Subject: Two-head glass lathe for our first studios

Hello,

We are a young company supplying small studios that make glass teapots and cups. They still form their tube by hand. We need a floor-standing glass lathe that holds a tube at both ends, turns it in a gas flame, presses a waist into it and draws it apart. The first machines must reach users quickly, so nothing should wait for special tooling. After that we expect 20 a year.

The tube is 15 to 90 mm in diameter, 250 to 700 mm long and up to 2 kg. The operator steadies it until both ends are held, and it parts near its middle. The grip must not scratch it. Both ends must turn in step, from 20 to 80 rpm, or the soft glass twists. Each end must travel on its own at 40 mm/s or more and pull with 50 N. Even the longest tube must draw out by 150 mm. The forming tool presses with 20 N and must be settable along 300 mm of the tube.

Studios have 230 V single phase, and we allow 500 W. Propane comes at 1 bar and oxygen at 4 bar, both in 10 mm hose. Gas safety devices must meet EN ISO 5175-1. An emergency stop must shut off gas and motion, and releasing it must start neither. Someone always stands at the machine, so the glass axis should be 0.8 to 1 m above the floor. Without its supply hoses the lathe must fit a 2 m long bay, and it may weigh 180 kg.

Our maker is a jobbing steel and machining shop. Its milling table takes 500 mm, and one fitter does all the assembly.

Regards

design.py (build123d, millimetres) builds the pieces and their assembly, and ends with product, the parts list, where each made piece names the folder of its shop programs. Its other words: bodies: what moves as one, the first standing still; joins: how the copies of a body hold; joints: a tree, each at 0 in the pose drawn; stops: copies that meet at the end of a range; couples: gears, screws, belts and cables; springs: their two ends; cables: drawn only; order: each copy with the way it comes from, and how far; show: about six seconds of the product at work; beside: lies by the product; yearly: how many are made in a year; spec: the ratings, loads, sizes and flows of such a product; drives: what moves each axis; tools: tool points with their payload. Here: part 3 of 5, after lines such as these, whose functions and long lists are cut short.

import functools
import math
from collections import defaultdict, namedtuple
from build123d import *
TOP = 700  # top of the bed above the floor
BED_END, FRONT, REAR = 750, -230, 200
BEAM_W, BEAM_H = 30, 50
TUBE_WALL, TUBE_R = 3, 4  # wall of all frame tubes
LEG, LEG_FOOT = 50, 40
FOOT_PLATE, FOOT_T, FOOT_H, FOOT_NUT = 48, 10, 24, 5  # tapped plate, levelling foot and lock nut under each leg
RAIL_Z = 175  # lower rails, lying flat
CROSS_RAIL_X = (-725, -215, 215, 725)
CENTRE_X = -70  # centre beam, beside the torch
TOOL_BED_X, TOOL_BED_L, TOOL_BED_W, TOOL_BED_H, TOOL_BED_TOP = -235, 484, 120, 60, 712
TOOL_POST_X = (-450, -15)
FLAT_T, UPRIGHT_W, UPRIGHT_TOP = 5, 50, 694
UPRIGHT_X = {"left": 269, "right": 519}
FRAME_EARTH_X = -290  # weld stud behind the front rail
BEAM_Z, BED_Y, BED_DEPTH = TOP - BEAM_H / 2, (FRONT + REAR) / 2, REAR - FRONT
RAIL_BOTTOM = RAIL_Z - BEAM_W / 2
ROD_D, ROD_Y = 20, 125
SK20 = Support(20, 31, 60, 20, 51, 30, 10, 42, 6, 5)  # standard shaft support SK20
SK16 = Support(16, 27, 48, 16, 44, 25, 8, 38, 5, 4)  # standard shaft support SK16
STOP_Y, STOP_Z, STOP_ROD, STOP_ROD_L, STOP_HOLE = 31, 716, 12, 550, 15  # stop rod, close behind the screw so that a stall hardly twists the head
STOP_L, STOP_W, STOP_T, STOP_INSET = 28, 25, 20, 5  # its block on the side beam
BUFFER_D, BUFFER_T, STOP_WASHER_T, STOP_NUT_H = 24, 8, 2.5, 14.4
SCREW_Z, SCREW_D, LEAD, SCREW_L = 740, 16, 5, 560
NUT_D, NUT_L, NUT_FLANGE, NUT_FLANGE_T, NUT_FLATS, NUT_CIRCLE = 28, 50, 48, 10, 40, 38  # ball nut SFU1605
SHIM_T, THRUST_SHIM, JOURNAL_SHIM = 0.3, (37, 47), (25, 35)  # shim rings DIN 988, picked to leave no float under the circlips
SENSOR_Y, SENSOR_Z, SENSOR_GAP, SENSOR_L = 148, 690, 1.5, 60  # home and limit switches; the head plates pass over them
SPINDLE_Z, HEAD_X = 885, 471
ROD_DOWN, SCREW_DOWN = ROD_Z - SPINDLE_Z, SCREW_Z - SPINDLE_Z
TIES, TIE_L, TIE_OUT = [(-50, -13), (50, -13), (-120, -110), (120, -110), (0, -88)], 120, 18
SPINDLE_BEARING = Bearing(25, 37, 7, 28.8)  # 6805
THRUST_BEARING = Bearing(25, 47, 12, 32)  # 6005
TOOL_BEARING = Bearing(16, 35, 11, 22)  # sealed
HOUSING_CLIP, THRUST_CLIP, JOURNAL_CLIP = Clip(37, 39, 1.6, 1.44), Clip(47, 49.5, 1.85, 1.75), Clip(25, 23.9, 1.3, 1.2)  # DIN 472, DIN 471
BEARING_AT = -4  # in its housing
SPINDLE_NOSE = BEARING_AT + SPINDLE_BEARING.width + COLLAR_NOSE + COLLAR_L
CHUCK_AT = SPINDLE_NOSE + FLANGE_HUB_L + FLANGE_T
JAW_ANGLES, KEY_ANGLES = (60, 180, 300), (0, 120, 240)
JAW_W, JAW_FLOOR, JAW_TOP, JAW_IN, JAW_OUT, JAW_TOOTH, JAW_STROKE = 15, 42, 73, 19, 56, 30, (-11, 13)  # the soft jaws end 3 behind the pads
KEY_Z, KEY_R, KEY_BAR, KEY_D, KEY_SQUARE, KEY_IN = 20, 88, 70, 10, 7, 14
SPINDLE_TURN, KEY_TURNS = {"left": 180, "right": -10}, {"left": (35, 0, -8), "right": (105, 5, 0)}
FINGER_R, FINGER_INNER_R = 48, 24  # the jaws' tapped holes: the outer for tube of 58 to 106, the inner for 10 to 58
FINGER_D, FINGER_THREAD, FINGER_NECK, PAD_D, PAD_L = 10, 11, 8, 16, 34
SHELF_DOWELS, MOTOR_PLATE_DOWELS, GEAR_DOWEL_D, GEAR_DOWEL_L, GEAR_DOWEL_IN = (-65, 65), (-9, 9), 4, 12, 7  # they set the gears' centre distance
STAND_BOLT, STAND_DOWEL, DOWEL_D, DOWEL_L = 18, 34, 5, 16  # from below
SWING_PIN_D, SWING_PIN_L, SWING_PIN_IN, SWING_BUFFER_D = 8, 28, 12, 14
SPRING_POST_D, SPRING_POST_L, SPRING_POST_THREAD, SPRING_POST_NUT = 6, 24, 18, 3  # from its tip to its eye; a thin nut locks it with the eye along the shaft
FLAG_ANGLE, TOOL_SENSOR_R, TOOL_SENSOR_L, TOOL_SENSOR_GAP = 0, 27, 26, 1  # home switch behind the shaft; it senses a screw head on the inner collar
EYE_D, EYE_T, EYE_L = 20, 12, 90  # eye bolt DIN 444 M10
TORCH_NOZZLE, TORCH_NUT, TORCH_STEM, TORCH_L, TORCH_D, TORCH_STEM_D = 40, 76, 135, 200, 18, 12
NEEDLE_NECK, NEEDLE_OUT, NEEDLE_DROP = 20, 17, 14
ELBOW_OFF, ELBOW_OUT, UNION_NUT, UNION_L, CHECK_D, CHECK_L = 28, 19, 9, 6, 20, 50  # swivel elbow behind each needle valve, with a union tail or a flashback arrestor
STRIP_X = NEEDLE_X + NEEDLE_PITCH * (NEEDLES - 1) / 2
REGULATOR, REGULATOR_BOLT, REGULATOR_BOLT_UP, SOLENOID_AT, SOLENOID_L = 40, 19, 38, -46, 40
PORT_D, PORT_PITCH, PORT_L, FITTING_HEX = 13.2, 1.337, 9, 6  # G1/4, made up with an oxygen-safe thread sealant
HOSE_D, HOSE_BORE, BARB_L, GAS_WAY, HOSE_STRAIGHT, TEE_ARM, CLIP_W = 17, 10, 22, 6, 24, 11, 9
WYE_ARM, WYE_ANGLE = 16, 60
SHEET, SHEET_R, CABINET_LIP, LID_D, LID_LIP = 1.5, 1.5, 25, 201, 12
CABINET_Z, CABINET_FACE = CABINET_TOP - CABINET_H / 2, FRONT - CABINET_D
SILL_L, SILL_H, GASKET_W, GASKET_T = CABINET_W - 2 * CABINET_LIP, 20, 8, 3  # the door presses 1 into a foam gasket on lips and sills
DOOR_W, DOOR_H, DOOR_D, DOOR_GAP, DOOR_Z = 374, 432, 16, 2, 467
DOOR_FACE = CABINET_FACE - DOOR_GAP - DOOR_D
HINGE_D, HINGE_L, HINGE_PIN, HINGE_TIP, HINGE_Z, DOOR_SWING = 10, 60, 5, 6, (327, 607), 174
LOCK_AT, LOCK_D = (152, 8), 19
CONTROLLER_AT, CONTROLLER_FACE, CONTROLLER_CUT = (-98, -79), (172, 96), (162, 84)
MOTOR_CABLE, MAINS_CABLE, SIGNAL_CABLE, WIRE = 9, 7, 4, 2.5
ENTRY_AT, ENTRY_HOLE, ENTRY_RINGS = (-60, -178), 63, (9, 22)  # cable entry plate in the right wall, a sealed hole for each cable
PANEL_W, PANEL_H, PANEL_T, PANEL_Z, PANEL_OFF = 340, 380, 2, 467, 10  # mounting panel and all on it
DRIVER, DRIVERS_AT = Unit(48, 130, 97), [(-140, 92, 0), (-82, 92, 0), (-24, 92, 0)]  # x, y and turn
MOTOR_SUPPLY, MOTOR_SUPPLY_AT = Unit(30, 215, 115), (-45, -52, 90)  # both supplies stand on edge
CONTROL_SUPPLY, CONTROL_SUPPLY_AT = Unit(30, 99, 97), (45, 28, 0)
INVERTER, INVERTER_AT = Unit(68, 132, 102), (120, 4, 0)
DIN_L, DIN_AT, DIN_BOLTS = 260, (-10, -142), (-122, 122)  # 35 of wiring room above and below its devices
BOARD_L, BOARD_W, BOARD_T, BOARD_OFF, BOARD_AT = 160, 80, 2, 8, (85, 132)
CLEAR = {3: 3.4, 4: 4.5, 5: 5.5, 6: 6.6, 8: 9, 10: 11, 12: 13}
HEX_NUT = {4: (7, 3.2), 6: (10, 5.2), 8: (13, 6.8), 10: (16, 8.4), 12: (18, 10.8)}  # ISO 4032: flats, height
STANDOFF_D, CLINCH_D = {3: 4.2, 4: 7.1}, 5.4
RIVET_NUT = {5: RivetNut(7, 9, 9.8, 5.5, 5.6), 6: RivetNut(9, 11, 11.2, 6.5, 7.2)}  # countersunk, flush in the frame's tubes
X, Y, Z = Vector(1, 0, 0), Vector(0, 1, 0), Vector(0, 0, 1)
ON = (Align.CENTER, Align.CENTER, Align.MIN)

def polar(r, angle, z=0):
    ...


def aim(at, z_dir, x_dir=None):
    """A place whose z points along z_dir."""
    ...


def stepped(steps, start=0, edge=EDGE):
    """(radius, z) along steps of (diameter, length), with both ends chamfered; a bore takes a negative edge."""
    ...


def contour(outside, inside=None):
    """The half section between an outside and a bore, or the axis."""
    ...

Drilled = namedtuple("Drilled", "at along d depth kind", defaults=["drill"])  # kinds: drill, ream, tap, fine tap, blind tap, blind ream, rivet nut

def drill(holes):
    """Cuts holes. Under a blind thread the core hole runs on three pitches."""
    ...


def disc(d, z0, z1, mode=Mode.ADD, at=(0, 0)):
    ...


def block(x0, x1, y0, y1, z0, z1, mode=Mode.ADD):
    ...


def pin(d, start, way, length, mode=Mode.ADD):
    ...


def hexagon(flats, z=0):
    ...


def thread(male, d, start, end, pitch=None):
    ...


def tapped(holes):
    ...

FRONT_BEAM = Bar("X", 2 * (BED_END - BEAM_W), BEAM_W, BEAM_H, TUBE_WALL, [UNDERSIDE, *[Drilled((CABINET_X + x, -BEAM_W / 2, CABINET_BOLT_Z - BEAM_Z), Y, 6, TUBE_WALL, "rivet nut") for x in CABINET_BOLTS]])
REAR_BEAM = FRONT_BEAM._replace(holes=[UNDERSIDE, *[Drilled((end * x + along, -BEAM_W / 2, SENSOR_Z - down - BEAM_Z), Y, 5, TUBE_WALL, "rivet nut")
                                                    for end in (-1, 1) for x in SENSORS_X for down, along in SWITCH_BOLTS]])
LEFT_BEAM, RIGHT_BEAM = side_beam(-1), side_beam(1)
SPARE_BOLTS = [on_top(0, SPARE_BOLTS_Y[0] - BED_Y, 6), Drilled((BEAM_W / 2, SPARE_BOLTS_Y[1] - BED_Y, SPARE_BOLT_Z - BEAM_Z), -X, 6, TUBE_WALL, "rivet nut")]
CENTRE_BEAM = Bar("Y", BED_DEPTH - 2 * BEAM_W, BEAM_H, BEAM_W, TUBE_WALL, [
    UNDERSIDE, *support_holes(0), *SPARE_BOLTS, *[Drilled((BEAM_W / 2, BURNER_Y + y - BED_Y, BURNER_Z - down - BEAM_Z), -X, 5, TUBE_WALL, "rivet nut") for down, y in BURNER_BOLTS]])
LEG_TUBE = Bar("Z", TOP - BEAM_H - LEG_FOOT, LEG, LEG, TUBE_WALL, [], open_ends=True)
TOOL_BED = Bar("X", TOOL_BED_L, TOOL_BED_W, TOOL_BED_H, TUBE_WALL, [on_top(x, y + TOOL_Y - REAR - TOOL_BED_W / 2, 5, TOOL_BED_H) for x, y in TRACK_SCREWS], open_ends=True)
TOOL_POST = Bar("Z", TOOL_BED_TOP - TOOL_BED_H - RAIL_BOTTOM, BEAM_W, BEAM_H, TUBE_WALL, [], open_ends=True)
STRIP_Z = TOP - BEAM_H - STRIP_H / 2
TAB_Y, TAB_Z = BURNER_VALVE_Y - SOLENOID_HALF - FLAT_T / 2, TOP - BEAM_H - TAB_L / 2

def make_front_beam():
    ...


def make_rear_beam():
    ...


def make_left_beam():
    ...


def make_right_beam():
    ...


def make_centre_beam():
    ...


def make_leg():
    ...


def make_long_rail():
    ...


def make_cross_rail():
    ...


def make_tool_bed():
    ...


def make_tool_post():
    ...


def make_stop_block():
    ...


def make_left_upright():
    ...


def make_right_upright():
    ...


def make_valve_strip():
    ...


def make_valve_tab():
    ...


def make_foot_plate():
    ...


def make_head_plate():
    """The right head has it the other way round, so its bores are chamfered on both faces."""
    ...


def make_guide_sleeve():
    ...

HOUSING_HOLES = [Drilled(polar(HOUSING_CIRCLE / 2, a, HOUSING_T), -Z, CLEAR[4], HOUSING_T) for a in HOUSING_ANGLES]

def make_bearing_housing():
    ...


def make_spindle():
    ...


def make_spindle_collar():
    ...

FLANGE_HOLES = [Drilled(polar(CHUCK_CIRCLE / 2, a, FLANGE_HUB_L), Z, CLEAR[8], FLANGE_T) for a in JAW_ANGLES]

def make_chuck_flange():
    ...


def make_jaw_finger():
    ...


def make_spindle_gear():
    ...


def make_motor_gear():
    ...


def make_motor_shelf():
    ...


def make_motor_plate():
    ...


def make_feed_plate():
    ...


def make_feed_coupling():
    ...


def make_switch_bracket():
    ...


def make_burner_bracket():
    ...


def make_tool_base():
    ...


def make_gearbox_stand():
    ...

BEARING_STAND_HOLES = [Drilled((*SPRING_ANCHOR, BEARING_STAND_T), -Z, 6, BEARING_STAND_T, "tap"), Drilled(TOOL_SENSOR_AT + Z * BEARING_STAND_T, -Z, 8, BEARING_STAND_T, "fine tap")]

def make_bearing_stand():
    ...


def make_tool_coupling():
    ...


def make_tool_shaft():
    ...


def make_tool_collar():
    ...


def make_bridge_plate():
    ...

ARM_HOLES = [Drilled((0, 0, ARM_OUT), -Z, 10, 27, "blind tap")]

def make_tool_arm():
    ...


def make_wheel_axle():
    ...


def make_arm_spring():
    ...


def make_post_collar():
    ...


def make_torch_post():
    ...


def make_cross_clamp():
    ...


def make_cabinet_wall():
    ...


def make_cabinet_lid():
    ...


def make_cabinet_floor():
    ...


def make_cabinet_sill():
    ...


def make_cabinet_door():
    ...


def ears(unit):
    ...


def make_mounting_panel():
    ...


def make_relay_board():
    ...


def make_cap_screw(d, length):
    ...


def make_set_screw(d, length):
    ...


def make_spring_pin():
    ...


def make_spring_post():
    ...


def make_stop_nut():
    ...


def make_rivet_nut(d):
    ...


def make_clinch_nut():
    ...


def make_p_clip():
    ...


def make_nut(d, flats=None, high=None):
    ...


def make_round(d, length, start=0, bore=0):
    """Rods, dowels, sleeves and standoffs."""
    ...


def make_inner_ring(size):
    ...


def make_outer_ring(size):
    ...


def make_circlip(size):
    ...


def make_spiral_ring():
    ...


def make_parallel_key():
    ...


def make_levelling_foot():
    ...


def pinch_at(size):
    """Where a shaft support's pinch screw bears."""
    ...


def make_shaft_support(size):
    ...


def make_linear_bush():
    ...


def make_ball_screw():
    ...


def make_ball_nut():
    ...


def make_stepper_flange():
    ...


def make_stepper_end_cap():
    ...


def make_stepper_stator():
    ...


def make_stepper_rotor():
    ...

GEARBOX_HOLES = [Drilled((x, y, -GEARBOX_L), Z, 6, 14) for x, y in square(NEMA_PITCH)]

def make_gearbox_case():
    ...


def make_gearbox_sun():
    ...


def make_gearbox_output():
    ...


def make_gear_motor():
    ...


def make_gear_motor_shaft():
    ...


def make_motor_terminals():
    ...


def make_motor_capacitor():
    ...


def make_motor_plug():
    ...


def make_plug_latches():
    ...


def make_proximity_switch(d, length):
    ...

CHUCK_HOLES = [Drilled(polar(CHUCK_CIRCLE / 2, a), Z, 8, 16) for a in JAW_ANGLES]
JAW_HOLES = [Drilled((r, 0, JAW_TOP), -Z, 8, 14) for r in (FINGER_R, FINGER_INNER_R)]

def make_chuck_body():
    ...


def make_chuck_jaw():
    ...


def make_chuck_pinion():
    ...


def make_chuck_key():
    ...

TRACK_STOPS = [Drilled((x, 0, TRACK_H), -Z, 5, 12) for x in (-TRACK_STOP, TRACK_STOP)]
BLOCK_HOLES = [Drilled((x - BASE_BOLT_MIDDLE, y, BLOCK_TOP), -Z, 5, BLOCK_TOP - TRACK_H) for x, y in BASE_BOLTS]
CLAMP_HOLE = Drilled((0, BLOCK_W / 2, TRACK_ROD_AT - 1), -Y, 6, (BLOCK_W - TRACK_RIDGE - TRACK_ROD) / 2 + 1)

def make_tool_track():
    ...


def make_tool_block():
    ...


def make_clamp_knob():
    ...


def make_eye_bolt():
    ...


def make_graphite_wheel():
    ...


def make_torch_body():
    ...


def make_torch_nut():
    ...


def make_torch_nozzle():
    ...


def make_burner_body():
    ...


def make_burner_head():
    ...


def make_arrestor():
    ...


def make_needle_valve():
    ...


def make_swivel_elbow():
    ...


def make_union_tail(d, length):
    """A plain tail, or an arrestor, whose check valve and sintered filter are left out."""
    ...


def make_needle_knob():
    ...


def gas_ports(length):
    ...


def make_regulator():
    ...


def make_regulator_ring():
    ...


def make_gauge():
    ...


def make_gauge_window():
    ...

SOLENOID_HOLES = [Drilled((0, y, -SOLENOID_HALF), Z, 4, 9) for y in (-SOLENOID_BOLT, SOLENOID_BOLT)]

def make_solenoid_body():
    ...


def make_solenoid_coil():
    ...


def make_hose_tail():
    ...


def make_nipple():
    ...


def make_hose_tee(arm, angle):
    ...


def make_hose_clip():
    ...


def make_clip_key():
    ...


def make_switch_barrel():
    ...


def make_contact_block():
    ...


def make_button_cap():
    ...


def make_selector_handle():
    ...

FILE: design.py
def make_stop_head():
    with BuildPart() as head:
        disc(40, 22, 34)
        fillet(head.edges().sort_by(Axis.Z)[-1], 7)
        disc(22.8, 5, 22)
    return head.part


def make_controller():
    wide, high = (size - 0.4 for size in CONTROLLER_CUT)
    with BuildPart() as case:
        with BuildSketch():
            RectangleRounded(*CONTROLLER_FACE, 3)
        extrude(amount=5)
        with BuildSketch():
            RectangleRounded(wide, high, 1)
        extrude(amount=-38)
        with BuildSketch(Plane.XZ):  # spring catches under the lid
            for side in (-1, 1):
                Polygon(*[(side * x, z) for x, z in ((wide / 2 - 1, -SHEET), (wide / 2 - 1, -8), (wide / 2, -8), (wide / 2 + 0.8, -SHEET))][::side], align=None)
        extrude(amount=10, both=True)
        block(-68, 32, -12, 28, 4, 5, Mode.SUBTRACT)
        add(make_controller_keys(), mode=Mode.SUBTRACT)
    return case.part


def make_controller_display():
    with BuildPart() as display:
        block(-68, 32, -12, 28, 4, 4.8)
    return display.part


def make_controller_keys():
    with BuildPart() as keys:
        block(-83, 80, -34, 34, 2, 3)  # the mat under the bezel
        with BuildSketch(Plane.XY.offset(3)):
            with Locations((58, 10)):
                with GridLocations(12, 12, 3, 4):
                    RectangleRounded(9, 9, 1.5)
            with Locations((-77, 8)):
                with GridLocations(12, 11, 1, 4):
                    RectangleRounded(9, 8, 1.5)
            with Locations((-21, -27)):
                with GridLocations(12, 12, 10, 1):
                    RectangleRounded(9, 9, 1.5)
            with Locations((50, -27), (69, -27)):
                RectangleRounded(16, 10, 1.5)
        extrude(amount=2.6)
    return keys.part


def make_hinge_half(upper):
    barrel = HINGE_L / 2 - HINGE_TIP
    with BuildPart() as half:
        if upper:
            disc(HINGE_D, 0, barrel)
            block(0, HINGE_D / 2 + 1, -4, 0, 0, barrel)  # weld foot, toward the door
            disc(HINGE_PIN + 0.1, 0, barrel, Mode.SUBTRACT)
        else:
            revolve(contour([(HINGE_D / 2, 0), (HINGE_D / 2, -barrel), (1.5, -HINGE_L / 2)]), Axis.Z)
            block(-2, 2, 0, HINGE_D / 2 + 1, -barrel, 0)  # weld foot, toward the wall
            disc(HINGE_PIN, 4 - barrel, 0, Mode.SUBTRACT)
    return half.part


def make_hinge_pin():
    barrel = HINGE_L / 2 - HINGE_TIP
    with BuildPart() as bolt:
        revolve(contour([*stepped([(HINGE_PIN, 2 * barrel - 3.5)], 4 - barrel)[:2], (HINGE_PIN / 2, barrel + 0.5), (HINGE_D / 2, barrel + 0.5), (1.5, HINGE_L / 2)]), Axis.Z)
    return bolt.part


def make_door_gasket():
    with BuildPart() as gasket:
        with BuildSketch():
            Rectangle(DOOR_W + 2 * SHEET, DOOR_H + 2 * SHEET)
            offset(amount=-GASKET_W, mode=Mode.SUBTRACT)
        extrude(amount=GASKET_T)
    return gasket.part


LOCK_CAM = DOOR_FACE - CABINET_FACE - SHEET  # behind the wall's lip


def make_lock_barrel():
    with BuildPart() as barrel:
        revolve(contour([(LOCK_D / 2, LOCK_CAM + 0.1), (LOCK_D / 2, 0), (14, 0), (14, 2), (10, 5)], [(6, LOCK_CAM + 0.1), (6, 5)]), Axis.Z)
        with BuildSketch(Plane.XY.offset(-12)):  # quarter turn for the plug's lug
            Polygon((0, -1.5), (9, -1.5), (9, 9), (-1.5, 9), (-1.5, 0), align=None)
            Circle(8, mode=Mode.INTERSECT)
        extrude(amount=4, mode=Mode.SUBTRACT)
    return barrel.part


def make_lock_plug():
    with BuildPart() as plug:
        disc(11.9, LOCK_CAM - 3, 5)
        block(0, 7.6, -1.5, 1.5, -11.9, -8.1)
        block(-1, 1, -4, 4, 5, 12)  # the key, left in
        pin(20, (-1, 0, 20), X, 2)
    return plug.part


def make_lock_cam():
    with BuildPart() as cam:
        with BuildSketch(Plane.XY.offset(LOCK_CAM - 2.4)) as outline:
            with Locations((12, 0)):
                SlotOverall(42, 18)
        extrude(amount=-0.6)
        extrude(outline.sketch, amount=2.4, taper=62)  # the lead-in that draws the door into its gasket
        Hole(11.9 / 2)
    return cam.part


# The entry plate's holes: three motor cables in the middle; round them five switch cables, six valve cables and the frame's earth
MOTOR_LANES = [polar(ENTRY_RINGS[0], a) for a in (30, 150, 270)]
SMALL_LANES = [polar(ENTRY_RINGS[1], 30 * k - 60) for k in range(12)]
SWITCH_LANES, VALVE_LANES, EARTH_LANE = SMALL_LANES[:5], SMALL_LANES[5:11], SMALL_LANES[11]


def make_entry_plate():
    r = ENTRY_HOLE / 2
    with BuildPart() as plate:
        revolve(contour([(r - 0.5, -SHEET - 4), (r + 0.8, -SHEET), (r, -SHEET), (r, 0), (r + 4, 0), (r + 4, 2), (r + 2, 4)]), Axis.Z)
        for lanes, d in ((MOTOR_LANES, MOTOR_CABLE), (SWITCH_LANES + VALVE_LANES, SIGNAL_CABLE), ([EARTH_LANE], WIRE)):
            with Locations(*lanes):
                Hole(d / 2)
    return plate.part


def make_gland():
    with BuildPart() as gland:
        extrude(hexagon(19), amount=3.5)
        revolve(contour([(8, -8), (8, 5.5), (10.6, 5.5), (10.6, 20), (7.6, 25)]), Axis.Z)
        Hole(4.5)
    return gland.part


def make_panel_unit(unit):
    """A driver, inverter or power supply: case, slotted side, terminal strip and mounting feet."""
    with BuildPart() as case:
        Box(unit.wide, unit.high, unit.deep - 8, align=ON)
        block(-unit.wide / 2, 14 - unit.wide / 2, 8 - unit.high / 2, unit.high / 2 - 8, unit.deep - 8, unit.deep)
        block(-8, 8, ears(unit)[0] - 4, ears(unit)[1] + 4, 0, 2)
        with BuildSketch(Plane.XY.offset(unit.deep - 8)):
            with Locations((8, 0)):
                with GridLocations(0, unit.high / 8, 1, 7):
                    Rectangle(unit.wide - 26, 3)
        extrude(amount=-2, mode=Mode.SUBTRACT)
        drill([Drilled((0, y, 0), Z, CLEAR[4], 2) for y in ears(unit)])
    return case.part


def make_din_rail():
    with BuildPart() as rail:  # top hat rail, EN 60715, 35 x 7.5
        with BuildSketch(Plane.YZ):
            Polygon((-13.5, 0), (13.5, 0), (13.5, 6.5), (17.5, 6.5), (17.5, 7.5), (12.5, 7.5), (12.5, 1), (-12.5, 1), (-12.5, 7.5), (-17.5, 7.5), (-17.5, 6.5), (-13.5, 6.5), align=None)
        extrude(amount=DIN_L / 2, both=True)
        drill([Drilled((x, 0, 0), Z, CLEAR[4], 1) for x in DIN_BOLTS])
    return rail.part


def make_rail_device(wide, high, deep, poles):
    with BuildPart() as device:
        block(-wide / 2, wide / 2, -high / 2, high / 2, 3.5, 0.7 * deep)
        block(-wide / 2, wide / 2, -high / 4, high / 4, 0.7 * deep, deep)
        with BuildSketch(Plane.YZ):  # the foot that catches behind the rail's edges
            Polygon((-17.7, 3.5), (17.7, 3.5), (16.9, 6.5), (17.5, 6.5), (17.5, 7.5), (-17.5, 7.5), (-17.5, 6.5), (-16.9, 6.5), align=None)
        extrude(amount=wide, both=True, mode=Mode.SUBTRACT)
        for x, side in (((k - (poles - 1) / 2) * wide / poles, side) for k in range(poles) for side in (-1, 1)):  # each terminal's screw in front, and its mouth above or below
            drill([Drilled((x, side * 0.38 * high, 0.7 * deep), -Z, 5, 4), Drilled((x, side * high / 2, 0.45 * deep), -side * Y, 5, 6)])
    return device.part


def make_mains_plug():
    with BuildPart() as plug:
        pin(36, (0, 0, 0), Y, 18)
        pin(20, (0, -20, 0), Y, 20)
        for x in (-9.5, 9.5):  # CEE 7/7
            pin(4.8, (x, 18, 0), Y, 19)
    return plug.part


def make_earth_stud():
    with BuildPart() as stud:
        disc(5.5, 0, 1)
        disc(4, 0, 10)
    return stud.part


def make_lighter():
    with BuildPart() as lighter:
        with BuildSketch(Plane.XZ):
            SlotOverall(21, 11, align=(Align.CENTER, Align.MIN))
        extrude(amount=40, both=True)
        block(-11, 0, 30, 40, 0, 11, Mode.SUBTRACT)
    return lighter.part


def tie_loop(wide, high, room_wide, room):
    """The strap round a bar and the cables that lie on it."""
    with BuildSketch(Plane.YZ) as loop:
        Polygon((-wide / 2, -high / 2), (wide / 2, -high / 2), (wide / 2, high / 2), (room_wide / 2, high / 2 + room), (-room_wide / 2, high / 2 + room), (-wide / 2, high / 2), align=None)
        fillet(loop.vertices(), TUBE_R)
        inside = loop.sketch_local
        offset(amount=1.2)
        add(inside, mode=Mode.SUBTRACT)
    return loop.sketch


def make_cable_tie():
    with BuildPart() as tie:
        extrude(tie_loop(BEAM_H, BEAM_W, 34, 26), amount=2, both=True)
        block(-3, 3, -29, -25.5, 4, 9)
        with Locations(aim((0, -28, 7), Vector(0, -2, -1), X)):
            Box(4, 1.2, 55, align=ON)
    return tie.part


def make_leg_tie():
    with BuildPart() as tie:
        extrude(tie_loop(LEG, LEG, 10, 8), amount=2, both=True)
        block(-3, 3, -29, -25.5, 15, 20)
        with Locations(aim((0, -28, 18), Vector(-8, -7, -4), Vector(1, 0, -2))):
            Box(4, 1.2, 110, align=ON)
    return tie.part


# ================================================================ Parts list
PIECES, MAKERS = {}, {}
STEEL, SHAFT_STEEL, FREE_STEEL, ALUMINIUM, SHEET_STEEL = "mild steel S235", "steel C45", "free-cutting steel 11SMnPb30", "aluminium 6061-T6", "steel DC01"
BLUE, IVORY, RED = "#2a86d6 paint", "#d9d8ca paint", "#b5302c rubber"


def made(name, maker, material, finish, **more):
    PIECES[name], MAKERS[name] = {"folder": name.lower().replace(" ", "_"), "material": material, "finish": finish, **more}, maker


def bought(name, maker, sold_as, finish=None, material=None, grams=None, threads=None, **more):
    entry = {"bought": sold_as, "finish": finish, "material": material, "grams": grams, "threads": threads, **more}
    PIECES[name], MAKERS[name] = {key: value for key, value in entry.items() if value}, maker
    return name


def cap_screw(d, length, locked=False):
    return bought(f"Cap screw M{d}x{length}" + " with thread lock" * locked, lambda: make_cap_screw(d, length), f"ISO4762 M{d}x{length}")


def set_screw(d, length):
    return bought(f"Set screw M{d}x{length} with thread lock", lambda: make_set_screw(d, length), f"ISO4026 M{d}x{length}", "blackened steel")


def rivet_nut(d):
    nut = RIVET_NUT[d]
    return bought(f"Rivet nut M{d}", lambda: make_rivet_nut(d), f"blind rivet nut M{d}, countersunk head, sheet 1.5-4, steel", "zinc steel", "zinc steel", round(d ** 3 / 70, 1),
                  [along_z(False, d, -nut.length, nut.thread - nut.length)])


def hex_nut(d):
    return bought(f"Nut M{d}", lambda: make_nut(d), f"ISO4032 M{d}")


def along_z(male, d, z0, z1, pitch=None):
    return thread(male, d, (0, 0, z0), (0, 0, z1), pitch)


def bearing(name, size, sold_as, **more):
    bought(f"{name} inner ring", lambda: make_inner_ring(size), sold_as, **more)
    bought(f"{name} outer ring", lambda: make_outer_ring(size), sold_as, **more)


for name, maker in (("Front beam", make_front_beam), ("Rear beam", make_rear_beam), ("Left beam", make_left_beam), ("Right beam", make_right_beam), ("Centre beam", make_centre_beam),
                    ("Leg", make_leg), ("Foot plate", make_foot_plate), ("Long rail", make_long_rail), ("Cross rail", make_cross_rail), ("Tool bed", make_tool_bed), ("Tool post", make_tool_post),
                    ("Left upright", make_left_upright), ("Right upright", make_right_upright), ("Valve strip", make_valve_strip), ("Valve tab", make_valve_tab), ("Stop block", make_stop_block)):
    made(name, maker, STEEL, BLUE)
made("Head plate", make_head_plate, STEEL, "grey steel")
made("Guide sleeve", make_guide_sleeve, ALUMINIUM, "aluminium")
made("Bearing housing", make_bearing_housing, FREE_STEEL, "bright steel")
made("Spindle", make_spindle, SHAFT_STEEL, "ground steel")
made("Spindle collar", make_spindle_collar, FREE_STEEL, "bright steel")
made("Chuck flange", make_chuck_flange, SHAFT_STEEL, "grey steel")
made("Jaw finger", make_jaw_finger, "stainless steel 17-4 PH H1025", "stainless steel")
made("Spindle gear", make_spindle_gear, SHAFT_STEEL, "blackened steel")
made("Motor gear", make_motor_gear, SHAFT_STEEL, "blackened steel")
made("Motor shelf", make_motor_shelf, STEEL, "grey steel")
made("Motor plate", make_motor_plate, STEEL, "grey steel")
made("Feed plate", make_feed_plate, ALUMINIUM, "aluminium")
made("Feed coupling", make_feed_coupling, "aluminium 7075-T6", "aluminium")
made("Switch bracket", make_switch_bracket, SHEET_STEEL, "zinc steel")
made("Burner bracket", make_burner_bracket, SHEET_STEEL, "zinc steel")
made("Tool base", make_tool_base, ALUMINIUM, "aluminium")
made("Gearbox stand", make_gearbox_stand, ALUMINIUM, "aluminium")
made("Bearing stand", make_bearing_stand, ALUMINIUM, "aluminium", threads=tapped(BEARING_STAND_HOLES[:1]))
made("Tool coupling", make_tool_coupling, SHAFT_STEEL, "bright steel")
made("Tool shaft", make_tool_shaft, "hardened shaft steel", "ground steel")
made("Tool collar", make_tool_collar, FREE_STEEL, "grey steel")
made("Bridge plate", make_bridge_plate, ALUMINIUM, "aluminium")
made("Tool arm", make_tool_arm, SHAFT_STEEL, "bright steel", threads=tapped(ARM_HOLES))
made("Wheel axle", make_wheel_axle, FREE_STEEL, "blackened steel")
made("Arm spring", make_arm_spring, "spring steel", "blackened steel")
made("Post collar", make_post_collar, STEEL, "grey steel")
made("Torch post", make_torch_post, STEEL, "grey steel")
made("Cross clamp", make_cross_clamp, STEEL, "blackened steel")
made("Cabinet wall", make_cabinet_wall, SHEET_STEEL, IVORY)
made("Cabinet lid", make_cabinet_lid, SHEET_STEEL, IVORY)
made("Cabinet floor", make_cabinet_floor, SHEET_STEEL, IVORY)
made("Cabinet sill", make_cabinet_sill, SHEET_STEEL, IVORY)
made("Cabinet door", make_cabinet_door, SHEET_STEEL, IVORY)
made("Mounting panel", make_mounting_panel, "galvanised steel DX51D", "zinc steel")
made("Relay board", make_relay_board, "FR4", "green plastic")

bought("Levelling foot", make_levelling_foot, "levelling foot M10 x 40, base 40, 300 kg", "zinc steel", "zinc steel", 55, [along_z(True, 10, 0, 40)])
bought("Foot nut", lambda: make_nut(10, HEX_NUT[10][0], FOOT_NUT), "ISO4035 M10")
bought("Stop rod", lambda: make_round(STOP_ROD, STOP_ROD_L, -STOP_ROD_L), f"ROD M{STOP_ROD}x{STOP_ROD_L}")
bought("Stop nut", make_stop_nut, f"ISO7040 M{STOP_ROD}")
bought("Stop washer", lambda: make_round(BUFFER_D, STOP_WASHER_T, bore=CLEAR[STOP_ROD]), f"ISO7089 M{STOP_ROD}")
bought("Stop buffer", lambda: make_round(BUFFER_D, BUFFER_T, bore=STOP_ROD - 0.2), "polyurethane buffer ring 24 x 12 x 8, 92 Shore A", "black rubber", "polyurethane rubber", 3.3)
bought("Swing pin", lambda: make_round(SWING_PIN_D, SWING_PIN_L), f"ISO2338 {SWING_PIN_D}x{SWING_PIN_L}")
bought("Swing buffer", lambda: make_round(SWING_BUFFER_D, SWING_PIN_L - SWING_PIN_IN, bore=SWING_PIN_D - 0.2), "polyurethane buffer sleeve 14 x 8 x 16, 92 Shore A", "black rubber", "polyurethane rubber", 2)
bought("Guide rod", lambda: make_round(ROD_D, 2 * BED_END), "linear shaft 20 h6 x 1500, hardened 60 HRC, chromed", "chrome", "hardened shaft steel", 3700)
for name, size, grams in (("Rod support", SK20, 70), ("Arm support", SK16, 40)):
    at = pinch_at(size)
    bought(name, lambda size=size: make_shaft_support(size), f"shaft support SK{size.bore}", "aluminium", "aluminium", grams, [thread(False, size.pinch, (0.75, at.Y, 0), (size.tower / 2, at.Y, 0))])
bought("Linear ball bush", make_linear_bush, "linear ball bush 20 x 32 x 42, standard, 882 N", "ground steel", "bearing steel", 87)
bought("Tie rod", lambda: make_round(8, TIE_L, -TIE_L), f"ROD M8x{TIE_L}")
bearing("Spindle bearing", SPINDLE_BEARING, "BEARING 6805")
bearing("Thrust bearing", THRUST_BEARING, "BEARING 6005")
bearing("Tool bearing", TOOL_BEARING, "sealed ball bearing 16 x 35 x 11, 7.6 kN", finish="ground steel", material="bearing steel", grams=21)
bought("Housing circlip", make_spiral_ring, "spiral retaining ring for a bore of 37, two turns, 3.25 x 1.44, groove 39 x 1.6", "blackened steel", "spring steel", 3.9, flexible=True)
for name, size, sold_as, grams in (("Thrust circlip", THRUST_CLIP, "bore circlip DIN 472 47 x 1.75, groove 49.5 x 1.85", 6),
                                   ("Journal circlip", JOURNAL_CLIP, "shaft circlip DIN 471 25 x 1.2, groove 23.9 x 1.3", 1.9)):
    bought(name, lambda size=size: make_circlip(size), sold_as, "blackened steel", "spring steel", grams, flexible=True)
bought("Parallel key", make_parallel_key, "parallel key 5 x 5 x 16 with round ends", "bright steel", "steel C45", 3)
bought("Dowel pin", lambda: make_round(DOWEL_D, DOWEL_L), f"ISO2338 {DOWEL_D}x{DOWEL_L}")
bought("Gear dowel", lambda: make_round(GEAR_DOWEL_D, GEAR_DOWEL_L), f"ISO2338 {GEAR_DOWEL_D}x{GEAR_DOWEL_L}")
bought("Spring pin", make_spring_pin, "slotted spring pin ISO 8752 5 x 40, heavy duty, 17.54 kN", "blackened steel", "spring steel", 3.7)
bought("Spring post", make_spring_post, "anchor post for tension springs, M6, eye of 3 at 24 from the tip", "blackened steel", "steel C45", 5,
       [along_z(True, SPRING_POST_D, -SPRING_POST_L, SPRING_POST_THREAD - SPRING_POST_L)])
bought("Thin nut M6", lambda: make_nut(SPRING_POST_D, HEX_NUT[SPRING_POST_D][0], SPRING_POST_NUT), f"ISO4035 M{SPRING_POST_D}")
for name, (bore, outside), grams in (("Thrust shim", THRUST_SHIM, 1.6), ("Journal shim", JOURNAL_SHIM, 1.1)):
    bought(name, lambda bore=bore, outside=outside: make_round(outside - 0.1, SHIM_T, -SHIM_T, bore + 0.1), f"shim ring {bore} x {outside} x {SHIM_T}, steel, DIN 988", "bright steel", "steel", grams)
BALL_SCREW = "ball screw and nut 16 x 5, thread 560 long, end turned to 12 and cross-drilled, 13.5 kN"
bought("Ball screw", make_ball_screw, BALL_SCREW, "bright steel", "bearing steel", 790, [along_z(True, SCREW_D, 0, SCREW_L, LEAD)])
bought("Ball nut", make_ball_nut, BALL_SCREW, "grey steel", "bearing steel", 220, [along_z(False, SCREW_D, -NUT_FLANGE_T, NUT_L - NUT_FLANGE_T, LEAD)])
STEPPER = "NEMA stepper motor 34, 86 x 118, keyed shaft 14, 8.5 N m, 6 A"
bought("Stepper flange", make_stepper_flange, STEPPER, "aluminium", "die-cast aluminium", 150)
bought("Stepper end cap", make_stepper_end_cap, STEPPER, "aluminium", "die-cast aluminium", 225)
bought("Stepper stator", make_stepper_stator, STEPPER, "#2b2b2b paint", "laminated steel", 2200)
bought("Stepper rotor", make_stepper_rotor, STEPPER, "ground steel", "steel", 1225)
GEARBOX = "planetary gearbox PX86, 10:1, 50 N m, keyed shaft 16"
bought("Gearbox case", make_gearbox_case, GEARBOX, "aluminium", "steel and aluminium", 1750, tapped(GEARBOX_HOLES))
bought("Gearbox sun", make_gearbox_sun, GEARBOX, "ground steel", "steel", 160)
bought("Gearbox output", make_gearbox_output, GEARBOX, "ground steel", "steel", 590)
GEAR_MOTOR = "synchronous gear motor 60KTYZ, 230 V 14 W, 80 rpm, 0.35 N m, with capacitor and terminal strip"
bought("Spindle motor", make_gear_motor, GEAR_MOTOR, "#77777c paint", "steel", 520)
bought("Spindle motor shaft", make_gear_motor_shaft, GEAR_MOTOR, "ground steel", "steel", 18)
bought("Motor terminals", make_motor_terminals, GEAR_MOTOR, "white plastic", "PA6", 10)
bought("Motor capacitor", make_motor_capacitor, GEAR_MOTOR, "#c98585 plastic", "PBT", 8)
PLUG = "keyed inline plug and socket, 4 poles, 400 V 10 A"
bought("Motor plug", make_motor_plug, PLUG, "#1d3c66 plastic", "PA6", 24)
bought("Motor plug latches", make_plug_latches, PLUG, "orange plastic", "PA6", 4)
for name in ("Slide home switch", "Slide limit switch"):
    bought(name, lambda: make_proximity_switch(12, SENSOR_L), "inductive proximity switch M12 x 1, 4 mm, 24 V NPN", "chrome", "brass", 28, [along_z(True, 12, -SENSOR_L, 0, 1)])
bought("Arm home switch", lambda: make_proximity_switch(8, TOOL_SENSOR_L), "inductive proximity switch M8 x 1, side lead, 2 mm, 24 V NPN", "chrome", "brass", 8, [along_z(True, 8, -TOOL_SENSOR_L, 0, 1)])
bought("Thin nut M12", lambda: make_nut(12, 17, 4), "panel nut M12 x 1", "chrome", "brass", 4, [along_z(False, 12, 0, 4, 1)])
bought("Thin nut M8", lambda: make_nut(8, 13, 4), "ISO4035 M8x1")
CHUCK = "three-jaw scroll chuck K11-100 with three pinions, its soft jaws supplied cut back and tapped M8"
bought("Chuck body", make_chuck_body, CHUCK, "#a9a18c paint", "steel", 2700, tapped(CHUCK_HOLES))

bought("Chuck jaw", make_chuck_jaw, CHUCK, "grey steel", "steel", 110, tapped(JAW_HOLES))
bought("Chuck pinion", make_chuck_pinion, CHUCK, "grey steel", "steel", 19)
bought("Chuck key", make_chuck_key, "chuck key with T handle, square 7", "grey steel", "steel", 52)
bought("Finger pad", lambda: make_round(PAD_D, PAD_L - 0.5, bore=FINGER_D - 0.2), "braided glass-fibre sleeve 10 x 16, 34 long", "white fabric", "glass-fibre fabric", 5)
TRACK = "twin-shaft linear guide 100 wide, 480 long, with block"
bought("Tool track", make_tool_track, TRACK, "grey steel", "aluminium", 2100, tapped(TRACK_STOPS))
bought("Tool block", make_tool_block, TRACK, "aluminium", "aluminium", 460, tapped([*BLOCK_HOLES, CLAMP_HOLE]))
bought("Clamp knob", make_clamp_knob, "star knob 25 with stud M6 x 60", "black plastic", "steel", 19, [along_z(True, 6, -60, 0)])
bought("Eye bolt", make_eye_bolt, "eye bolt DIN 444 LB M10 x 90, 8.8", "blackened steel", "steel", 68, [along_z(True, 10, -EYE_L, -20)])
bought("Wheel nut", lambda: make_nut(10), "ISO4032 M10", "blackened steel")
bought("Forming wheel", make_graphite_wheel, "graphite wheel 95 x 16, bore 12", "#6d6e70 paint", "graphite", 200)
TORCH = "glassworking torch, gas and oxygen, tip-mixing, with quartz nozzle"
bought("Torch", make_torch_body, TORCH, "stainless steel", "stainless steel 304", 190, [along_z(True, 12, -TORCH_NUT, 14 - TORCH_NUT, 1)])
bought("Torch nut", make_torch_nut, TORCH, "brass", "brass", 55, [along_z(False, 12, -TORCH_NUT, 14 - TORCH_NUT, 1)])
bought("Torch nozzle", make_torch_nozzle, TORCH, "clear", "quartz glass", 8)
BURNER = "preheating burner, gas and oxygen, tip-mixing, with trim valve"
bought("Burner", make_burner_body, BURNER, "stainless steel", "stainless steel 304", 330, [along_z(True, 12, 0, 36, 1)])
bought("Burner head", make_burner_head, BURNER, "stainless steel", "stainless steel 304", 50, [along_z(False, 12, 26, 36, 1)])
NEEDLE = "angle needle valve for gas and oxygen, bulkhead inlet G1/4, tail for 10 mm hose"
bought("Needle valve", make_needle_valve, NEEDLE, "brass", "brass", 75, [along_z(True, PORT_D, -NEEDLE_NECK, 0, PORT_PITCH)])
bought("Needle valve knob", make_needle_knob, NEEDLE, "chrome", "brass", 25)
bought("Bulkhead nut", lambda: make_nut(PORT_D, 17, 4), "lock nut G1/4", "brass", "brass", 4, [along_z(False, PORT_D, 0, 4, PORT_PITCH)])
UNION = along_z(False, PORT_D, -UNION_NUT, 0, PORT_PITCH)
bought("Swivel elbow", make_swivel_elbow, "elbow G1/4, swivel nut to male", "brass", "brass", 38, [UNION, thread(True, PORT_D, (ELBOW_OUT - UNION_NUT, 0, ELBOW_OFF), (ELBOW_OUT, 0, ELBOW_OFF), PORT_PITCH)])
bought("Union tail", lambda: make_union_tail(13, UNION_L), "hose tail 10 with swivel nut G1/4", "brass", "brass", 24, [UNION])
for gas in ("propane", "oxygen"):
    bought(f"{gas.title()} check arrestor", lambda: make_union_tail(CHECK_D, CHECK_L), f"torch-side flashback arrestor with check valve, EN ISO 5175-1, {gas}, nut G1/4, tail for 10 mm hose", "brass", "brass", 105, [UNION])


def port_threads(length):
    return [thread(False, PORT_D, h.at, Vector(h.at) + h.along * h.depth, PORT_PITCH) for h in gas_ports(length)]


REGULATOR_NAME = "pressure regulator G1/4, 0.2 to 4 bar, oxygen clean, with bracket and gauge 40"
bought("Regulator", make_regulator, REGULATOR_NAME, "#2e2e30 plastic", "aluminium", 190, [*port_threads(REGULATOR), thread(False, 9.7, (0, -REGULATOR / 2, 0), (0, 8 - REGULATOR / 2, 0), 0.907)])
bought("Regulator ring", make_regulator_ring, REGULATOR_NAME, "#d82a3c plastic", "acetal", 4)
bought("Gauge", make_gauge, REGULATOR_NAME, "#3c3c3c paint", "steel", 55, [along_z(True, 9.7, -7, 0, 0.907)])  # G1/8
bought("Gauge window", make_gauge_window, REGULATOR_NAME, "clear", "PC", 2)
SOLENOID = "solenoid valve 2/2 G1/4, normally closed, 24 V DC 6 W, FKM seat, for gas and oxygen"
bought("Solenoid valve", make_solenoid_body, SOLENOID, "brass", "brass", 190, [*port_threads(SOLENOID_L), *tapped(SOLENOID_HOLES)])
bought("Solenoid coil", make_solenoid_coil, SOLENOID, "#1c1c1e paint", "copper and steel", 150)
bought("Hose tail", make_hose_tail, "hose tail G1/4 x 10", "brass", "brass", 24, [along_z(True, PORT_D, -PORT_L, 0, PORT_PITCH)])
bought("Nipple", make_nipple, "hexagon nipple G1/4", "brass", "brass", 22, [along_z(True, PORT_D, -PORT_L, 0, PORT_PITCH), along_z(True, PORT_D, FITTING_HEX, FITTING_HEX + PORT_L, PORT_PITCH)])
for gas, nut in (("propane", "G3/8 LH"), ("oxygen", "G1/4")):
    bought(f"{gas.title()} arrestor", make_arrestor, f"flashback arrestor with check valve, EN ISO 5175-1, {gas}, nut {nut}, tail for 10 mm hose", "brass", "brass", 150)
FORKS = {"Hose tee": (TEE_ARM, 90), "Hose wye": (WYE_ARM, WYE_ANGLE)}
for name, size in FORKS.items():
    bought(name, lambda size=size: make_hose_tee(*size), f"{name.lower()} 10", "brass", "brass", 48)
CLIP = "worm-drive hose clip 12 to 20 with thumb key"
bought("Hose clip", make_hose_clip, CLIP, "stainless steel", "stainless steel 304", 4, flexible=True)
bought("Hose clip key", make_clip_key, CLIP, "#f2d01e plastic", "PA6", 4)
bought("Cable clamp", make_p_clip, "rubber-lined steel loop clamp for a 7 mm cable, screw M5", "zinc steel", "zinc steel", 5.5)
bought("Cable tie", make_cable_tie, "cable tie 4 x 250", "white plastic", "PA6", 1, flexible=True)
bought("Leg tie", make_leg_tie, "cable tie 4 x 350", "white plastic", "PA6", 1.5, flexible=True)
SWITCHES = {"Start button": ("push button LAY38, 22 mm, green, 1 NO, 10 A", make_button_cap, "#2fb866 plastic"),
            "Pause button": ("push button LAY38, 22 mm, yellow, 1 NO, 10 A", make_button_cap, "#f5c020 plastic"),
            "Emergency stop": ("emergency stop button LAY38, 22 mm, latching mushroom 40, 2 NC, 10 A", make_stop_head, "#e0454f plastic"),
            "Selector": ("selector switch LAY38, 22 mm, 2 positions, 1 NO + 1 NC, 10 A", make_selector_handle, "black plastic"),
            "Reset selector": ("selector switch LAY38, 22 mm, spring return, 1 NO, 10 A", make_selector_handle, "black plastic")}
for name, (sold_as, maker, finish) in SWITCHES.items():
    bought(f"{name} barrel", make_switch_barrel, sold_as, "chrome", "zinc", 22, [along_z(True, 22, -14, -1, 1.5)])
    bought(f"{name} head", maker, sold_as, finish, "PC", 6)
    bought(f"{name} contacts", make_contact_block, sold_as, "grey plastic", "PA6", 30, [along_z(False, 22, -14, -SHEET, 1.5)])
CONTROLLER = "programmable motion controller TC55, 3 axes step and direction, 16 inputs, 8 outputs, speed output 0 to 10 V, 24 V 5 W"
bought("Controller", make_controller, CONTROLLER, "#6672b8 plastic", "ABS", 380)
bought("Controller display", make_controller_display, CONTROLLER, "#8b939b plastic", "glass", 20)
bought("Controller keys", make_controller_keys, CONTROLLER, "white plastic", "PET", 2)
bought("Hinge pin half", lambda: make_hinge_half(False), "weld-on hinge knuckle 10 x 30, blind bore 5", IVORY, "mild steel S235", 15)
bought("Hinge socket half", lambda: make_hinge_half(True), "weld-on hinge knuckle 10 x 24, through bore 5.1", IVORY, "mild steel S235", 12)
bought("Hinge pin", make_hinge_pin, "knurled hinge pin 5 x 50 with cone head", "zinc steel", "steel", 8)
bought("Door gasket", make_door_gasket, "self-adhesive EPDM foam strip 8 x 3, 1630 long", "black rubber", "foam", 6)
LOCK = "cam lock 19 x 20, cam 33, with key"
bought("Lock barrel", make_lock_barrel, LOCK, "chrome", "zinc", 28, [along_z(True, LOCK_D, -16, -1, 1)])
bought("Lock plug", make_lock_plug, LOCK, "chrome", "zinc", 22)
bought("Lock cam", make_lock_cam, LOCK, "zinc steel", "steel", 9)
bought("Lock nut", lambda: make_nut(LOCK_D, 22, 3), LOCK, "zinc steel", "steel", 4, [along_z(False, LOCK_D, 0, 3, 1)])
bought("Cable entry plate", make_entry_plate, "snap-in cable entry plate for a 63 mm hole, IP65, a membrane gland with strain relief for each cable", "black rubber", "TPE", 25)
bought("Mains gland", make_gland, "GLAND M16", "black plastic")
bought("Mains plug", make_mains_plug, "mains plug CEE 7/7, 250 V 16 A, with earth", "black plastic", "PVC", 45)
bought("Earth stud", make_earth_stud, "weld stud M4 x 10 for the earth lead", "zinc steel", "mild steel S235", 1, [along_z(True, 4, 1, 10)])
bought("Earth washer", lambda: make_round(8, 0.6, bore=4.3), "toothed lock washer DIN 6798 A4", "zinc steel", "spring steel", 0.2)
bought("Lighter", make_lighter, "pocket gas lighter", "#45c8f0 plastic", "SAN", 14)
bought("Gland nut", lambda: make_nut(16, 22, 5), "lock nut M16 x 1.5 for cable gland", "black plastic", "PA6", 2, [along_z(False, 16, 0, 5, 1.5)])
bought("Panel standoff", lambda: make_round(STANDOFF_D[4], PANEL_OFF, bore=4), f"STANDOFF M4x{PANEL_OFF}")
bought("Clinch nut", make_clinch_nut, "CLINCH M4")
bought("Board standoff", lambda: make_round(STANDOFF_D[3], BOARD_OFF, bore=3), f"STANDOFF M3x{BOARD_OFF}")
bought("Stepper driver", lambda: make_panel_unit(DRIVER), "stepper driver DM860, 24 to 80 V, 7.2 A peak", "#26282a paint", "aluminium", 560)
bought("Motor supply", lambda: make_panel_unit(MOTOR_SUPPLY), "switching power supply LRS-200-48, 48 V 4.4 A, 211 W, with mounting brackets", "aluminium", "aluminium", 660)
bought("Control supply", lambda: make_panel_unit(CONTROL_SUPPLY), "switching power supply LRS-75-24, 24 V 3.2 A, 75 W, with mounting brackets", "aluminium", "aluminium", 250)
bought("Spindle inverter", lambda: make_panel_unit(INVERTER), "frequency inverter for single-phase motors without capacitor, 230 V in, two phases of 230 V at 90 degrees out, 0.2 kW, 10 to 60 Hz, run input 24 V, speed input 0 to 10 V", "#26282a plastic", "PC-ABS V0", 700)
bought("DIN rail", make_din_rail, "top hat rail 35 x 7.5, 260 long", "zinc steel", "steel", 90)
RAIL_DEVICES = {"Circuit breaker": (-100, (36, 80, 72, 2), "miniature circuit breaker 2 poles 230 V C6", 200), "Main contactor": (-45, (45, 76, 84, 5), "contactor 9 A, 3 poles + 1 NO, coil 24 V DC 3 W", 330),
                "Terminal row": (70, (60, 48, 48, 10), "rail terminals 10 x 2.5 mm2 with earth, 24 A", 90)}
for name, (_, size, sold_as, grams) in RAIL_DEVICES.items():
    bought(name, lambda size=size: make_rail_device(*size), sold_as, "#d5d5d0 plastic", "PA6 V0", grams)


# ================================================================ Places, bodies, joins and order of assembly
PLACES, BODIES = defaultdict(list), defaultdict(list, frame=[])
JOINS, JOINTS, STOPS, COUPLES, DRIVES, ORDER = [], [], [], [], [], []


def spot(place, point):
    return (place * Pos(Vector(point))).position


def heading(place, way):
    return spot(place, way) - place.position


def listed(vector):
    return [round(v, 4) for v in vector]


def fit(piece, place, body="frame"):
    PLACES[piece].append(place)
    BODIES[body].append(copy := f"{piece}-{len(PLACES[piece])}")
    return copy


def put(steps, copies, way, travel):
    steps.append({"put": list(copies), "from": listed(way), "travel": travel})
    return copies


def mount(steps, piece, places, travel, body="frame", way=Z):
    """Copies that come in together, along their own axis."""
    return put(steps, [fit(piece, place, body) for place in places], heading(places[0], way), travel)


def bring(steps, copies, *path):
    """Copies that come round a corner: the moves are listed from their place outward."""
    steps.append({"put": list(copies), "path": [listed(move) for move in path]})
    return copies


def mount_unit(steps, pieces, place, travel, bodies=None, way=Z):
    """The parts of one bought unit."""
    return put(steps, [fit(piece, place, body) for piece, body in zip(pieces, bodies or ["frame"] * len(pieces))], heading(place, way), travel)


def screw(steps, d, length, places, body="frame", travel=None, locked=False):
    """What moves or holds a motor goes in with thread lock."""
    return mount(steps, cap_screw(d, length, locked or body != "frame"), places, travel or length + 1, body)


def locked_screw(d, length):
    return cap_screw(d, length, True)


def grub(steps, place, holes, length, bears_at, body="frame", kind=set_screw, travel=None):
    """Screws in a hub's radial holes, their tips on the shaft at that radius."""
    for hole in holes:
        top = Vector(0, 0, hole.at.Z) - hole.along * (bears_at + length)
        mount(steps, kind(hole.d, length), [place * aim(top, -hole.along)], travel or length + 6, body)


def group(name, steps):
    ORDER.append({"group": name, "steps": steps})
    return ["@" + name]


def join(how, first, *others):
    JOINS.extend([first, other, how] for other in others)


def joint(name, kind, on, moves, place, way=Z, **more):
    JOINTS.append({"name": name, "type": kind, "on": on, "moves": moves, "at": listed(place.position), "axis": listed(heading(place, way)), **more})


def mount_bearing(steps, name, place, travel, outer_body, inner_body, way=Z):
    return mount_unit(steps, [f"{name} outer ring", f"{name} inner ring"], place, travel, [outer_body, inner_body], way)


def bolt_support(steps, size, place, length, body="frame"):
    screw(steps, size.bolt, length, [place * aim((x, size.foot - size.centre, 0), Y) for x in (-size.pitch / 2, size.pitch / 2)], body)


def pinch_support(steps, size, place, body="frame"):
    screw(steps, size.pinch, 4 * size.pinch, [place * aim(pinch_at(size), -X)], body, 30)


def set_rivet_nuts(piece, bar):
    rows = defaultdict(list)
    for hole in bar.holes:
        if hole.kind == "rivet nut":
            rows[hole.d, tuple(hole.along)].append(PLACES[piece][0] * aim(hole.at, -hole.along))
    for (d, _), places in rows.items():
        join("crimp", f"{piece}-1", *mount(ORDER, rivet_nut(d), places, 13))  # upset behind the tube's wall with a setting tool


def earth_nut(steps, stud, body="frame"):
    """Clamps an earth lead's ring terminal, which is left out."""
    mount(steps, "Earth washer", [stud * Pos(0, 0, 1)], 11, body)
    mount(steps, hex_nut(4), [stud * Pos(0, 0, 1.6)], 11, body)


FRAME_STUD = aim((FRAME_EARTH_X, FRONT + LEG, RAIL_Z), Y)


def build_frame():
    ends, rail_y = (-1, 1), (FRONT + LEG / 2, REAR - LEG / 2)
    front, rear = mount(ORDER, "Front beam", [Pos(0, FRONT + BEAM_W / 2, BEAM_Z)], 60) + mount(ORDER, "Rear beam", [Pos(0, REAR - BEAM_W / 2, BEAM_Z)], 60)
    for piece, x in (("Centre beam", CENTRE_X), ("Left beam", BEAM_W / 2 - BED_END), ("Right beam", BED_END - BEAM_W / 2)):
        join("weld", *mount(ORDER, piece, [Pos(x, BED_Y, BEAM_Z)], 60), front, rear)
    corners = [(end * (BED_END - LEG / 2), y) for end in ends for y in rail_y]
    legs = mount(ORDER, "Leg", [Pos(x, y, LEG_FOOT + LEG_TUBE.length / 2) for x, y in corners], 60, way=-Z)
    plates = mount(ORDER, "Foot plate", [Pos(x, y, LEG_FOOT - FOOT_T) for x, y in corners], 20, way=-Z)
    for k, leg in enumerate(legs):
        join("weld", leg, plates[k], (front, rear)[k % 2], ("Left beam-1", "Right beam-1")[k // 2])
    rails = [mount(ORDER, "Long rail", [Pos(0, y, RAIL_Z)], 60, way=end * Y)[0] for end, y in zip(ends, rail_y)]
    cross = mount(ORDER, "Cross rail", [Pos(x, BED_Y, RAIL_Z) for x in CROSS_RAIL_X], 60)
    for k, rail in enumerate(rails):
        join("weld", rail, legs[k], legs[k + 2], *cross[1:3])
    join("weld", cross[0], *legs[:2])
    join("weld", cross[3], *legs[2:])
    bed, = mount(ORDER, "Tool bed", [Pos(TOOL_BED_X, REAR + TOOL_BED_W / 2, TOOL_BED_TOP - TOOL_BED_H / 2)], 60, way=Y)
    join("weld", bed, rear)
    for post in mount(ORDER, "Tool post", [Pos(x, REAR + BEAM_H / 2, RAIL_BOTTOM + TOOL_POST.length / 2) for x in TOOL_POST_X], 60, way=Y):
        join("weld", post, bed, rails[1])
    for side, x in UPRIGHT_X.items():
        join("weld", *mount(ORDER, f"{side.title()} upright", [Pos(x, FRONT - FLAT_T / 2, (UPRIGHT_TOP + RAIL_Z) / 2)], 20, way=-Y), front, rails[0])
    join("weld", *mount(ORDER, "Valve strip", [Pos(STRIP_X, FRONT + FLAT_T / 2 + TUBE_R, STRIP_Z)], 20, way=-Y), front)
    join("weld", *mount(ORDER, "Valve tab", [Pos(CENTRE_X, TAB_Y, TAB_Z)], 20, way=-Z), "Centre beam-1")
    join("weld", *mount(ORDER, "Earth stud", [FRAME_STUD], 12), rails[0])
    for end, beam in zip(ends, ("Left beam-1", "Right beam-1")):
        join("weld", *mount(ORDER, "Stop block", [Pos(end * (BED_END - STOP_INSET - STOP_T / 2), STOP_Y, TOP + STOP_L / 2)], 40), beam)
    # From here on the frame is painted.
    for piece, bar in (("Front beam", FRONT_BEAM), ("Rear beam", REAR_BEAM), ("Left beam", LEFT_BEAM), ("Right beam", RIGHT_BEAM), ("Centre beam", CENTRE_BEAM), ("Tool bed", TOOL_BED)):
        set_rivet_nuts(piece, bar)
    for hole in SPARE_BOLTS:
        screw(ORDER, 6, 16, [PLACES["Centre beam"][0] * aim(hole.at, -hole.along)])
    earth_nut(ORDER, FRAME_STUD)
    for k, (x, y) in enumerate(corners):
        steps = []
        mount(steps, "Levelling foot", [Pos(x, y, FOOT_H)], 10)
        mount(steps, "Foot nut", [Pos(x, y, LEG_FOOT - FOOT_T - FOOT_NUT)], 45)
        put(ORDER, group(f"foot {k + 1}", steps), -Z, 45)


HEADS = {side: aim((-inward * HEAD_X, 0, SPINDLE_Z), inward * X, inward * Y) for side, inward in (("left", 1), ("right", -1))}
FEEDS = {side: head * Pos(0, SCREW_DOWN, HEAD_X - BED_END) for side, head in HEADS.items()}


def build_housing(steps, name, place, head, spindle):
    own = []
    housing, = mount(own, "Bearing housing", [place], 20, head)
    outer, inner = mount_bearing(own, "Spindle bearing", place * Pos(0, 0, BEARING_AT), 14, head, spindle, -Z)
    join("press", outer, housing)  # a transition fit, K7, between shoulder and circlip
    join("snap", *mount(own, "Housing circlip", [place * Pos(0, 0, BEARING_AT)], 8, head, -Z), housing)
    put(steps, group(name, own), heading(place, Z), 20)
    screw(steps, 4, 10, [place * Pos(hole.at) for hole in HOUSING_HOLES], head)
    return inner


def build_chuck(side, turned):
    steps, spindle, chuck = [], f"{side} spindle", turned * Pos(0, 0, CHUCK_AT)
    body = fit("Chuck body", chuck, spindle)
    jaws = [fit("Chuck jaw", chuck * Rot(0, 0, a), f"{side} jaw {k + 1}") for k, a in enumerate(JAW_ANGLES)]
    sockets = [chuck * aim((0, 0, KEY_Z), polar(1, a), Z) * Rot(0, 0, turn) for a, turn in zip(KEY_ANGLES, KEY_TURNS[side])]
    pinions = [fit("Chuck pinion", socket, spindle) for socket in sockets]
    put(steps, [body, *jaws, *pinions], heading(chuck, Z), 20)
    for socket, pinion in zip(sockets, pinions):
        join("glue", *mount(steps, "Chuck key", [socket], KEY_IN + 2, spindle), pinion)
    mount(steps, "Chuck flange", [turned * Pos(0, 0, SPINDLE_NOSE)], 10, spindle, -Z)
    screw(steps, 8, 20, [turned * aim(hole.at + Z * SPINDLE_NOSE, -Z) for hole in FLANGE_HOLES], spindle)
    for k, (a, jaw) in enumerate(zip(JAW_ANGLES, jaws)):
        name, root = f"{side} jaw {k + 1}", chuck * Rot(0, 0, a) * Pos(FINGER_R, 0, JAW_TOP)
        finger, = mount(steps, "Jaw finger", [root], FINGER_THREAD + 1, name)
        for n in range(2):
            join("press", *mount(steps, "Finger pad", [root * Pos(0, 0, FINGER_NECK + n * PAD_L)], 2 * PAD_L + 1, name), finger)
        joint(name, "slide", spindle, name, root, X, range=list(JAW_STROKE), holds_by=[jaw, body])  # any key turns the scroll, which moves and locks all three jaws together
        STOPS.extend({"joint": name, "at": end, "between": [jaw, body]} for end in JAW_STROKE)
    return group(f"{side} chuck", steps)
